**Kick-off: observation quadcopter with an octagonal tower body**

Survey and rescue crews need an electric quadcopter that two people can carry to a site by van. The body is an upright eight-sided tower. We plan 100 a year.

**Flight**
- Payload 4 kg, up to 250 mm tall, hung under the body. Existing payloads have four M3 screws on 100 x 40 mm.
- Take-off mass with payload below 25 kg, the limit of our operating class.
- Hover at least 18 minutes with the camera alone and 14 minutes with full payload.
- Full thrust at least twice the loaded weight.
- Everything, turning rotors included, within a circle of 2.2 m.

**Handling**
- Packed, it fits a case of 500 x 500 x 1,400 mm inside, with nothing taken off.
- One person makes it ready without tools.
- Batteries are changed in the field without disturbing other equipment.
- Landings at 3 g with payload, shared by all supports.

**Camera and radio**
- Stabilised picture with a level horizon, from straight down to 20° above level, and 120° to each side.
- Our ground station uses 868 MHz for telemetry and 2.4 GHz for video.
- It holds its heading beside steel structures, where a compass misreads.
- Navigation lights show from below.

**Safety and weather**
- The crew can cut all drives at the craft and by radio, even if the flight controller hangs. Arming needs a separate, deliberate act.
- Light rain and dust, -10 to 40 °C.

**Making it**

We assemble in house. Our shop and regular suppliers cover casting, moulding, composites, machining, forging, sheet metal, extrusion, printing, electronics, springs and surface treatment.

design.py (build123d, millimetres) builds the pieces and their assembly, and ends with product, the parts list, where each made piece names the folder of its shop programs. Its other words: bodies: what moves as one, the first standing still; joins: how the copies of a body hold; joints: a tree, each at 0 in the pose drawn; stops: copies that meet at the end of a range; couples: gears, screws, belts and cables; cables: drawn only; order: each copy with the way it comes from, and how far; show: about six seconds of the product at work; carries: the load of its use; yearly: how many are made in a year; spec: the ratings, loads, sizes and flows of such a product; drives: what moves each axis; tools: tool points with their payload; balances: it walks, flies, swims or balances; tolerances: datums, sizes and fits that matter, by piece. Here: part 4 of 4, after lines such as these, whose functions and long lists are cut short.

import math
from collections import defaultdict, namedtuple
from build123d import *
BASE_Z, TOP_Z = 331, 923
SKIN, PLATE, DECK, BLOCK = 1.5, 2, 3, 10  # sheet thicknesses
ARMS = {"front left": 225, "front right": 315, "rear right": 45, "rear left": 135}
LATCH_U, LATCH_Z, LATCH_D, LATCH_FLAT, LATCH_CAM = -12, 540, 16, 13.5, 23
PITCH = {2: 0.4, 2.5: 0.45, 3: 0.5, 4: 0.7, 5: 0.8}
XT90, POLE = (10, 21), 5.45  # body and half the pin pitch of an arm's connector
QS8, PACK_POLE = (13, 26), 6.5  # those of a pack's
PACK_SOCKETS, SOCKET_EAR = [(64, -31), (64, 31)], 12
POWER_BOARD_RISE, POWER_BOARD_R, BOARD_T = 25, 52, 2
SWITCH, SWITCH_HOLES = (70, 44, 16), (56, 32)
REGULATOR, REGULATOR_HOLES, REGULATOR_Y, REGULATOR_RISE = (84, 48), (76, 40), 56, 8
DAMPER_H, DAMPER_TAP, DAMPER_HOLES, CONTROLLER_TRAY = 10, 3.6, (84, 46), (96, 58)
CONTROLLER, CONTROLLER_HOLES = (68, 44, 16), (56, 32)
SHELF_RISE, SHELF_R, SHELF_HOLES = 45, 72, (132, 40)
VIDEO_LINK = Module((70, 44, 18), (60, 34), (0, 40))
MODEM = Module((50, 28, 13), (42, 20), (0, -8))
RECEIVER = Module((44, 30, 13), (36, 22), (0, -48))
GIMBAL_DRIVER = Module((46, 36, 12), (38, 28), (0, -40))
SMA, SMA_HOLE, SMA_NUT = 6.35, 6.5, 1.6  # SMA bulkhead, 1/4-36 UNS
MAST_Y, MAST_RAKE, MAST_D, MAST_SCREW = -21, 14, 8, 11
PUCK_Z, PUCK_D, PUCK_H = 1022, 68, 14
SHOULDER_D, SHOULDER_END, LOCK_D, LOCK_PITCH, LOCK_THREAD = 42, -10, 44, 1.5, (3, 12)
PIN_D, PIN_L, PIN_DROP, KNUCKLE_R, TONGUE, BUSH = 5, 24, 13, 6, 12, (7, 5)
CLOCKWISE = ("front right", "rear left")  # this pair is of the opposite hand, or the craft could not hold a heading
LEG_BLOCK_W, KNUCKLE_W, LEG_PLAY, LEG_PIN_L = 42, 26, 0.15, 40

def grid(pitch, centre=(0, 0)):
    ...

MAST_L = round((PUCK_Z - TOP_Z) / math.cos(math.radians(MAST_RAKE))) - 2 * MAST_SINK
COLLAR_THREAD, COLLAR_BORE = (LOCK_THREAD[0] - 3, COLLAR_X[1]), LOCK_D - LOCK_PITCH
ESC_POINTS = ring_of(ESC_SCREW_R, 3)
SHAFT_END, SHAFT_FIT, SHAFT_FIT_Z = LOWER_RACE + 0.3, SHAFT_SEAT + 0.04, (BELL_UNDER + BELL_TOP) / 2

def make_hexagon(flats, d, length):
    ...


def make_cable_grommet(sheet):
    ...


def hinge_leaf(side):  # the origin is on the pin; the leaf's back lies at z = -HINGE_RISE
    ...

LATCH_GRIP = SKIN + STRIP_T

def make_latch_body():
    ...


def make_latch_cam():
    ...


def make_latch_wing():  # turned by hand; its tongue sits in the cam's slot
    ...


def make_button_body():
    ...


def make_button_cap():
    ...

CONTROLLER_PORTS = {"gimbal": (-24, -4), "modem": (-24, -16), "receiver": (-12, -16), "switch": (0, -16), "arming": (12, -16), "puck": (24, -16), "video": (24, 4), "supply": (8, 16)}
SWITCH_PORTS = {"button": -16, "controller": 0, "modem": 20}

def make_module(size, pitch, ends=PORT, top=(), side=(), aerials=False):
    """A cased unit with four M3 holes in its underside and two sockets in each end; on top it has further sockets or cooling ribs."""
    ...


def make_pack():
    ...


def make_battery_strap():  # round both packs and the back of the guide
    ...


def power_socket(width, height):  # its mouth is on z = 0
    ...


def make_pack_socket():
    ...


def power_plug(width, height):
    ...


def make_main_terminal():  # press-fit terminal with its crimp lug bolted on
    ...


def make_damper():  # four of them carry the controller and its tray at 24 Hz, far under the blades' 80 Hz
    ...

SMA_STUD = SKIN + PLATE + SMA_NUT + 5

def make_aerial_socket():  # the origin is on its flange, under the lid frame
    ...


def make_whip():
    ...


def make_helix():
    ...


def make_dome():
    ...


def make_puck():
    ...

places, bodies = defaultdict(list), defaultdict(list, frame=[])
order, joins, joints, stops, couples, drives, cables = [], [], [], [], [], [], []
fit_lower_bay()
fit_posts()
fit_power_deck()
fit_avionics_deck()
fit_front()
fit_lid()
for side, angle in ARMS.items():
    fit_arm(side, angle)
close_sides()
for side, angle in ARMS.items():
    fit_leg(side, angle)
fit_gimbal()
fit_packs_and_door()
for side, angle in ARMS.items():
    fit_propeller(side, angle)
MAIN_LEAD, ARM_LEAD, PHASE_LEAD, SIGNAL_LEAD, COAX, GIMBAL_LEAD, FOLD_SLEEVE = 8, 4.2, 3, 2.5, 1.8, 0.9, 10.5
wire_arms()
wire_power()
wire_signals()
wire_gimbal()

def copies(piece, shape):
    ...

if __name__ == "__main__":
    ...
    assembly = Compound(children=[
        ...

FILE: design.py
        *copies("Gimbal driver", make_module(GIMBAL_DRIVER.size, GIMBAL_DRIVER.holes)),  # Gimbal driver
        *copies("Flight controller", make_module(CONTROLLER, CONTROLLER_HOLES, top=CONTROLLER_PORTS.values())),  # Flight controller
        *copies("Power switch", make_module(SWITCH, SWITCH_HOLES, (MAIN_LEAD + 0.2, MAIN_LEAD + 0.2), side=SWITCH_PORTS.values())),  # Power switch
        *copies("Video link", make_module(VIDEO_LINK.size, VIDEO_LINK.holes, aerials=True)),  # Video link
        *copies("Modem", make_module(MODEM.size, MODEM.holes, aerials=True)),  # Modem
        *copies("Heading receiver", make_module(RECEIVER.size, RECEIVER.holes, aerials=True)),  # Heading receiver
        *copies("Tray grommet", make_cable_grommet(PLATE)),  # Tray grommet
        *copies("Cable grommet", make_cable_grommet(DECK)),  # Cable grommet
        *copies("Damper", make_damper()),  # Damper
        *copies("Battery pack", make_pack()),  # Battery pack
        *copies("Battery strap", make_battery_strap()),  # Battery strap
        *copies("Pack socket", make_pack_socket()),  # Pack socket
        *copies("Arm power socket", power_socket(*XT90)),  # Arm power socket
        *copies("Arm plug", power_plug(*XT90)),  # Arm plug
        *copies("Pack plug", power_plug(*QS8)),  # Pack plug
        *copies("Main terminal", make_main_terminal()),  # Main terminal
        *copies("Button body", make_button_body()),  # Button body
        *copies("Button cap", make_button_cap()),  # Button cap
        *copies("Hinge fixed leaf", hinge_leaf(1)),  # Hinge fixed leaf
        *copies("Hinge door leaf", hinge_leaf(-1)),  # Hinge door leaf
        *copies("Latch body", make_latch_body()),  # Latch body
        *copies("Latch cam", make_latch_cam()),  # Latch cam
        *copies("Latch wing", make_latch_wing()),  # Latch wing
        *copies("Latch nut", make_hexagon(19, LATCH_D, 2.5)),  # Latch nut
        *copies("Aerial socket", make_aerial_socket()),  # Aerial socket
        *copies("Aerial nut", make_hexagon(8, SMA, SMA_NUT)),  # Aerial nut
        *copies("Whip", make_whip()),  # Whip
        *copies("Helix", make_helix()),  # Helix
        *copies("Dome", make_dome()),  # Dome
        *copies("Puck", make_puck()),  # Puck
    ])

AL, AL_STRONG, AL_SHEET, AL_PROFILE, STAINLESS = "aluminium 6061-T6", "aluminium 7075-T6", "aluminium 5052-H32", "aluminium 6063-T6", "stainless steel 303"
BLACK, GREY, BARE = "black anodised", "dark grey anodised", "aluminium"
BLACK_PLASTIC, GREY_PLASTIC, BLADE_GREY = "black plastic", "#38383a plastic", "#6a6a6a plastic"
ROTOR_MOTOR = "frameless outrunner motor 8120, 36 slots, 40 magnets, 100 KV, 48 V 65 A"
BLADE_PAIR = "folding propeller blade 30 x 11, {}, carbon laminate with a solid root 24 x 8, bore 10, of a balanced pair, 5,000 rpm"
GIMBAL_MOTOR = "frameless gimbal motor 1906, 12 slots, 14 poles, 12 V 0.75 A"
SMALL_BEARING = "ball bearing MR85, 5 x 8 x 2.5"

PUSH_BUTTON = "flange-mount push button 19 mm, momentary, sprung, 60 V 5 A"
DOOR_HINGE = "butt hinge 40 x 44 x 2, aluminium"
DOOR_LATCH = "quarter-turn cam latch 16 x 6 with detent, wing 26, cam 23"
SMA_PITCH = 25.4 / 36


def thread(male, d, start, end, pitch=None):
    return {"male": male, "d": d, "pitch": pitch or PITCH[d], "from": start, "to": end}


def tapped(points, start, end):
    return [thread(False, 3, (x, y, start), (x, y, end)) for x, y in points]


def made(folder, material, finish, **more):
    return {"folder": folder, "material": material, "finish": finish, **more}


def standard(name):  # screws into metal carry a dry locking patch, which is not drawn
    return {"bought": name, "finish": "stainless steel"}


def unit(name, material, finish, grams, **more):
    return {"bought": name, "material": material, "finish": finish, "grams": grams, **more}


def standoff(length):
    return unit(f"hexagon standoff M3 x {length}, female-female, 5.5 across flats, aluminium", "aluminium", "red anodised", round(0.055 * length, 1), threads=tapped([(0, 0)], 0, length))


def dowel(length):
    return unit(f"hardened dowel pin {PIN_D} m6 x {length}, steel, ISO 8734", "hardened steel", "steel", round(0.154 * length, 1))


def spun(turns):
    return {side + " rotor": -360 * turns if side in CLOCKWISE else 360 * turns for side in ARMS}


SMA_PLUG = [thread(False, SMA, (0, 0, 0), (0, 0, 5.5), SMA_PITCH)]

product = {
    "name": "Octagonal tower quadcopter",
    "yearly": 100,
    "pieces": {
        "Front panel": made("front_panel", AL_SHEET, BLACK),
        "Arm panel": made("arm_panel", AL_SHEET, BLACK),
        "Hinge panel": made("hinge_panel", AL_SHEET, BLACK),
        "Side panel": made("side_panel", AL_SHEET, BLACK),
        "Upper arm panel": made("upper_arm_panel", AL_SHEET, BLACK),
        "Upper rear panel": made("upper_rear_panel", AL_SHEET, BLACK),
        "Leg panel": made("leg_panel", AL_SHEET, BLACK),
        "Sill panel": made("sill_panel", AL_SHEET, BLACK),
        "Door": made("door", AL_SHEET, BLACK),
        "Corner strap": made("corner_strap", AL_SHEET, BLACK),
        "Long strip": made("long_strip", AL_PROFILE, BARE),
        "Upper strip": made("upper_strip", AL_PROFILE, BARE),
        "Sill strip": made("sill_strip", AL_PROFILE, BARE),
        "Floor": made("floor", AL_SHEET, BLACK),
        "Battery tray": made("battery_tray", AL_SHEET, BARE),
        "Battery pad": made("battery_pad", "rubber EPDM", "black rubber"),
        "Guide pad": made("guide_pad", "rubber EPDM", "black rubber"),
        "Battery guide": made("battery_guide", AL_SHEET, BARE),
        "Power deck": made("power_deck", AL, BARE),
        "Upper deck": made("upper_deck", AL, BARE),
        "Controller tray": made("controller_tray", AL_SHEET, BARE),
        "Radio shelf": made("radio_shelf", AL_SHEET, BARE),
        "Arm backing": made("arm_backing", AL, BARE),
        "Leg backing": made("leg_backing", AL, BARE),
        "Gimbal backing": made("gimbal_backing", AL, BARE),
        "Power board": made("power_board", "FR4", "green plastic"),
        "Regulator board": made("regulator_board", "FR4", "green plastic"),
        "Lid": made("lid", AL_SHEET, BLACK),
        "Lid frame": made("lid_frame", AL_SHEET, BARE),
        "Mast foot": made("mast_foot", "PA12", BLACK_PLASTIC),
        "Mast head": made("mast_head", "PA12", BLACK_PLASTIC),
        "Arm flange": made("arm_flange", AL_STRONG, BLACK),
        "Arm root": made("arm_root", AL_STRONG, BLACK),
        "Lock collar": made("lock_collar", AL, BLACK, threads=[thread(False, LOCK_D, (COLLAR_THREAD[0], 0, 0), (COLLAR_THREAD[1], 0, 0), LOCK_PITCH)]),
        "Arm socket": made("arm_socket", AL_STRONG, BLACK, threads=[thread(True, LOCK_D, (LOCK_THREAD[0], 0, 0), (LOCK_THREAD[1], 0, 0), LOCK_PITCH)]),
        "Pod base": made("pod_base", AL, BLACK),
        "Clamp cap": made("clamp_cap", AL, BLACK),
        "Light ring": made("light_ring", "PC", "clear"),
        "Pod cover": made("pod_cover", AL, BLACK),
        "Stator carrier": made("stator_carrier", AL, BLACK),
        "Bell cap": made("bell_cap", AL, BLACK),
        "Motor shaft": made("motor_shaft", STAINLESS, "stainless steel"),
        "Bearing spacer": made("bearing_spacer", STAINLESS, "stainless steel"),
        "End washer": made("end_washer", STAINLESS, "stainless steel"),
        "Blade sleeve": made("blade_sleeve", STAINLESS, "stainless steel"),
        "Hub": made("hub", AL, GREY),
        "Hub plate": made("hub_plate", AL, GREY),
        "Hub cap": made("hub_cap", AL_SHEET, GREY),
        "Leg block": made("leg_block", AL, BLACK),
        "Leg socket": made("leg_socket", AL, BLACK),
        "Leg ferrule": made("leg_ferrule", AL, BLACK),
        "Foot": made("foot", "rubber EPDM", "black rubber"),
        "Gimbal carrier": made("gimbal_carrier", AL, BLACK),
        "Gimbal shaft": made("gimbal_shaft", AL_STRONG, BLACK),
        "Gimbal base": made("gimbal_base", "PA12", BLACK_PLASTIC),
        "Roll link": made("roll_link", "PA12", GREY_PLASTIC),
        "Yaw link": made("yaw_link", "PA12", GREY_PLASTIC),
        "Cup lid": made("cup_lid", AL_SHEET, GREY),
        "Camera shell": made("camera_shell", "PA12", GREY_PLASTIC),
        "Camera cover": made("camera_cover", "PA12", GREY_PLASTIC),
        "Camera window": made("camera_window", "PC", "clear"),
        "Screw M2x6": standard("ISO4762 M2x6"),
        "Screw M2x8": standard("ISO4762 M2x8"),
        "Screw M3x5": standard("ISO4762 M3x5"),
        "Screw M3x6": standard("ISO4762 M3x6"),
        "Screw M3x8": standard("ISO4762 M3x8"),
        "Screw M3x12": standard("ISO4762 M3x12"),
        "Screw M3x14": standard("ISO4762 M3x14"),
        "Screw M4x14": standard("ISO4762 M4x14"),
        "Screw M4x16": standard("ISO4762 M4x16"),
        "Screw M4x25": standard("ISO4762 M4x25"),
        "Button screw M3x6": standard("ISO7380 M3x6"),
        "Button screw M3x16": standard("ISO7380 M3x16"),
        "Button screw M4x8": standard("ISO7380 M4x8"),
        "Button screw M4x14": standard("ISO7380 M4x14"),
        "Button screw M5x10": standard("ISO7380 M5x10"),
        "Countersunk screw M3x8": standard("ISO10642 M3x8"),
        "Countersunk screw M3x10": standard("ISO10642 M3x10"),
        "Low screw M5x10": unit("ultra-low head socket screw M5 x 10", "stainless steel 304", "grey steel", 2, threads=[thread(True, 5, (0, 0, 0), (0, 0, -10))]),
        "Tapping screw": standard("TAPPING 2.2x8"),
        "Set screw": standard("ISO4026 M3x5"),
        "Clinch nut": standard("CLINCH M3"),
        "Standoff M3x8": standoff(REGULATOR_RISE),
        "Standoff M3x25": standoff(POWER_BOARD_RISE),
        "Standoff M3x45": standoff(SHELF_RISE),
        "Fold pin": dowel(PIN_L),
        "Leg pivot": dowel(LEG_PIN_L),
        "Fold bush": unit("wrapped composite bush 5 x 7 x 5", "mild steel strip with sintered bronze and PTFE lining", "tin-plated steel", 0.7),
        "Drag ring": {"bought": "ORING 14x2"},
        "O-ring": {"bought": "ORING 37.5x1.5"},
        "Lock pin": unit("ball detent pin 5 x 42 with flat head, stainless, 12 kN double shear", "stainless steel 304", "stainless steel", 8),
        "Arm tube": unit("roll-wrapped carbon tube 35 x 32, cut to 360 and cross-drilled at both ends", "carbon fibre", "#4a4a4c plastic", 88),
        "Leg tube": unit("roll-wrapped carbon tube 20 x 18, cut to 535", "carbon fibre", "#262628 plastic", 50),
        "Mast": unit(f"carbon tube 8 x 6, cut to {MAST_L}", "carbon fibre", BLACK_PLASTIC, 3),
        "Motor bearing outer": {"bought": "BEARING 6001"},
        "Motor bearing inner": {"bought": "BEARING 6001"},
        "Wave washer": unit("wave spring washer for bearing 6001, 27.6 x 23 x 0.3, 40 N", "spring steel", "bright steel", 0.4, flexible=True),
        "Stator": unit(ROTOR_MOTOR, "laminated silicon steel", "steel", 265),
        "Windings": unit(ROTOR_MOTOR, "copper", "copper", 75),
        "Magnet ring": unit(ROTOR_MOTOR, "steel ring with neodymium magnets", "black steel", 165),
        "Speed controller": unit("brushless speed controller 60 V 80 A, potted, with navigation light", "aluminium", "dark green plastic", 60, threads=tapped(ESC_POINTS, 0, 5.8)),
        "Pod bush": unit("silicone cable bush for a 16 mm hole, bore 13, 20 long", "silicone", "black rubber", 1.8, flexible=True),
        "Left blade": unit(BLADE_PAIR.format("anticlockwise"), "carbon fibre", BLADE_GREY, 63),
        "Right blade": unit(BLADE_PAIR.format("clockwise"), "carbon fibre", BLADE_GREY, 63),
        "Blade washer": unit("ptfe washer 10.5 x 20 x 0.5", "PTFE", "grey plastic", 0.2),
        "Gimbal bearing outer": unit(SMALL_BEARING, "bearing steel", "steel", 0.3),
        "Gimbal bearing inner": unit(SMALL_BEARING, "bearing steel", "steel", 0.2),
        "Gimbal stator": unit(GIMBAL_MOTOR, "copper on silicon steel", "copper", 7),
        "Gimbal rotor": unit(GIMBAL_MOTOR, "steel ring with neodymium magnets", "black steel", 7),
        "Encoder magnet": unit("encoder ring magnet 8 on a hub, bore 5", "neodymium", "nickel", 0.5),
        "Encoder board": unit("gimbal motor module 22 with Hall angle encoder, driver and CAN bus, 12 V 1.5 A", "FR4", "green plastic", 1.5),
        "Camera module": unit("4K camera module with lens and inertial sensor, 5 V 2 W", "aluminium", BLACK_PLASTIC, 28),
        "Grommet": unit("silicone gel bush 9 x 4 with 5 mm lips, for a 6 mm hole in a 1.5 mm panel, 3.5 N/mm", "silicone", "black rubber", 0.55, flexible=True),
        "Grommet spacer": unit("flanged spacer sleeve 4 x 3.2 x 10, flange 6 x 0.8, stainless", "stainless steel 304", "stainless steel", 0.45),
        "Lead bush": unit("silicone sleeve 2.5 x 1.5, cut to 3", "silicone", "black rubber", 0.02),
        "Gimbal driver": unit("three-axis gimbal controller for CAN motor modules, 12 V 3 A, with 5 V for the camera", "aluminium", "black anodised", 25, threads=tapped(grid(GIMBAL_DRIVER.holes), 0, 6.5)),
        "Flight controller": unit("flight controller with inertial sensors and barometer, 5 V 3 W", "aluminium", "orange anodised", 60, threads=tapped(grid(CONTROLLER_HOLES), 0, 6.5)),
        "Power switch": unit("solid-state anti-spark power switch 60 V 300 A with current sensor, fuse and two control inputs", "aluminium", "red anodised", 130, threads=tapped(grid(SWITCH_HOLES), 0, 6.5)),
        "Video link": unit("video and control link 2.4 GHz, 12 V 8 W", "aluminium", "grey anodised", 90, threads=tapped(grid(VIDEO_LINK.holes), 0, 6.5)),
        "Modem": unit("telemetry modem 868 MHz with a remote switch output, 5 V 3 W", "aluminium", "grey anodised", 30, threads=tapped(grid(MODEM.holes), 0, 6.5)),
        "Heading receiver": unit("dual-antenna GNSS receiver, 5 V 1 W", "aluminium", "grey anodised", 28, threads=tapped(grid(RECEIVER.holes), 0, 6.5)),
        "Tray grommet": unit("cable grommet 8 for a 12 mm hole, 2 mm panel", "rubber", "black rubber", 0.7, flexible=True),
        "Cable grommet": unit("cable grommet 8 for a 12 mm hole, 3 mm panel", "rubber", "black rubber", 0.8, flexible=True),
        "Damper": unit("waisted silicone gel mount 10 x 10 with two M3 inserts, 0.5 N/mm", "silicone", "black rubber", 1.5, threads=tapped([(0, 0)], 0, DAMPER_TAP) + tapped([(0, 0)], DAMPER_H, DAMPER_H - DAMPER_TAP)),
        "Battery pack": unit("lithium polymer battery pack 6S 22.2 V 22 Ah 25 C with protection board and thermistor", "lithium cells", "#2b4a7a plastic", 2600),
        "Battery strap": unit("hook-and-loop battery strap 25 x 600 with buckle", "fabric", "red fabric", 17, flexible=True),
        "Pack socket": unit("panel socket QS8 with brass nuts, anti-spark, 110 A, 300 A peak", "PA6", "black plastic", 22, threads=tapped([(-SOCKET_EAR, 0), (SOCKET_EAR, 0)], -14.5, -9.5)),
        "Arm power socket": unit("board socket XT90PW, 90 A peak", "PA6", "yellow plastic", 10),
        "Arm plug": unit("cable plug XT90, 90 A peak", "PA6", "yellow plastic", 9),
        "Pack plug": unit("cable plug QS8, 110 A, 300 A peak", "PA6", "black plastic", 18),
        "Main terminal": unit("press-fit power terminal M8, 36 pins, with bolt and 6 AWG crimp lug, 320 A continuous", "brass", "tin-plated steel", 33),
        "Button body": unit(PUSH_BUTTON, "aluminium", BLACK, 24),
        "Button cap": unit(PUSH_BUTTON, "PC", "#3550b4 plastic", 2),
        "Hinge fixed leaf": unit(DOOR_HINGE, "aluminium", BLACK, 7),
        "Hinge door leaf": unit(DOOR_HINGE, "aluminium", BLACK, 5),
        "Latch body": unit(DOOR_LATCH, "zinc die-cast", "black steel", 6, threads=[thread(True, LATCH_D, (0, 0, 0), (0, 0, 0.2 - LATCH_GRIP), 1)]),
        "Latch cam": unit(DOOR_LATCH, "zinc steel", "black steel", 10),
        "Latch wing": unit(DOOR_LATCH, "zinc die-cast", "black steel", 10),
        "Latch nut": unit("panel nut M16 x 1", "zinc steel", "zinc steel", 2, threads=[thread(False, LATCH_D, (0, 0, 0), (0, 0, 2.5), 1)]),
        "Aerial socket": unit("SMA bulkhead socket with coaxial lead", "brass", "gold", 3, threads=[thread(True, SMA, (0, 0, 0), (0, 0, SMA_STUD), SMA_PITCH)]),
        "Aerial nut": unit("SMA panel nut 1/4-36", "brass", "nickel", 0.4, threads=[thread(False, SMA, (0, 0, 0), (0, 0, SMA_NUT), SMA_PITCH)]),
        "Whip": unit("whip antenna 110 mm, SMA", "TPE", BLACK_PLASTIC, 9, threads=SMA_PLUG),
        "Helix": unit("helical GNSS antenna 26 x 55, SMA", "ASA", GREY_PLASTIC, 19, threads=SMA_PLUG),
        "Dome": unit("helical GNSS antenna 39 x 32, SMA", "ASA", GREY_PLASTIC, 25, threads=SMA_PLUG),
        "Puck": unit("GNSS receiver with compass 68 mm, 5 V 1 W", "ASA", GREY_PLASTIC, 50, threads=tapped([(-MAST_SCREW, 0), (MAST_SCREW, 0)], 0, 6)),
    },
    "bodies": bodies,
    "joins": joins,
    "joints": joints,
    "stops": stops,
    "couples": couples,
    "drives": drives,
    "cables": cables,
    "order": order,
    # the bell is held square by its press fit alone: H7/s6
    "tolerances": {"Bell cap": {"features": [{"at": [0, 0, SHAFT_FIT_Z], "size": "H7"}]},
                   "Motor shaft": {"features": [{"at": [SHAFT_FIT / 2, 0, SHAFT_FIT_Z], "size": "h6"}]}},
    "tools": [{"on": "Floor-1", "at": [0, 0, BASE_Z], "payload_kg": 4}],
    "carries": [{"on": ["Floor-1"], "newtons": 40}],
    "balances": True,
    "show": [
        {"move": {**spun(1), "gimbal pitch": 90}, "seconds": 1.5},
        {"move": {**spun(4), "gimbal yaw": -55, "gimbal roll": 25, "gimbal pitch": 70}, "seconds": 1.5, "steady": True},
        {"move": {**spun(7), "gimbal yaw": 55, "gimbal roll": -25, "gimbal pitch": 105}, "seconds": 1.5, "steady": True},
        {"move": {**spun(8), "gimbal yaw": 0, "gimbal roll": 0, "gimbal pitch": 0}, "seconds": 1.5},
    ],
    "spec": {"grams": 17000, "size": [None, None, PUCK_Z + PUCK_H], "volts": 44.4, "loads": [
        {"on": "Hub-1", "newtons": 135, "way": [0, 0, 1]},  # a rotor's full thrust
        {"on": "Foot-1", "newtons": 170, "way": [0, 0, 1]},  # a landing at 3 g with the payload
    ]},
}
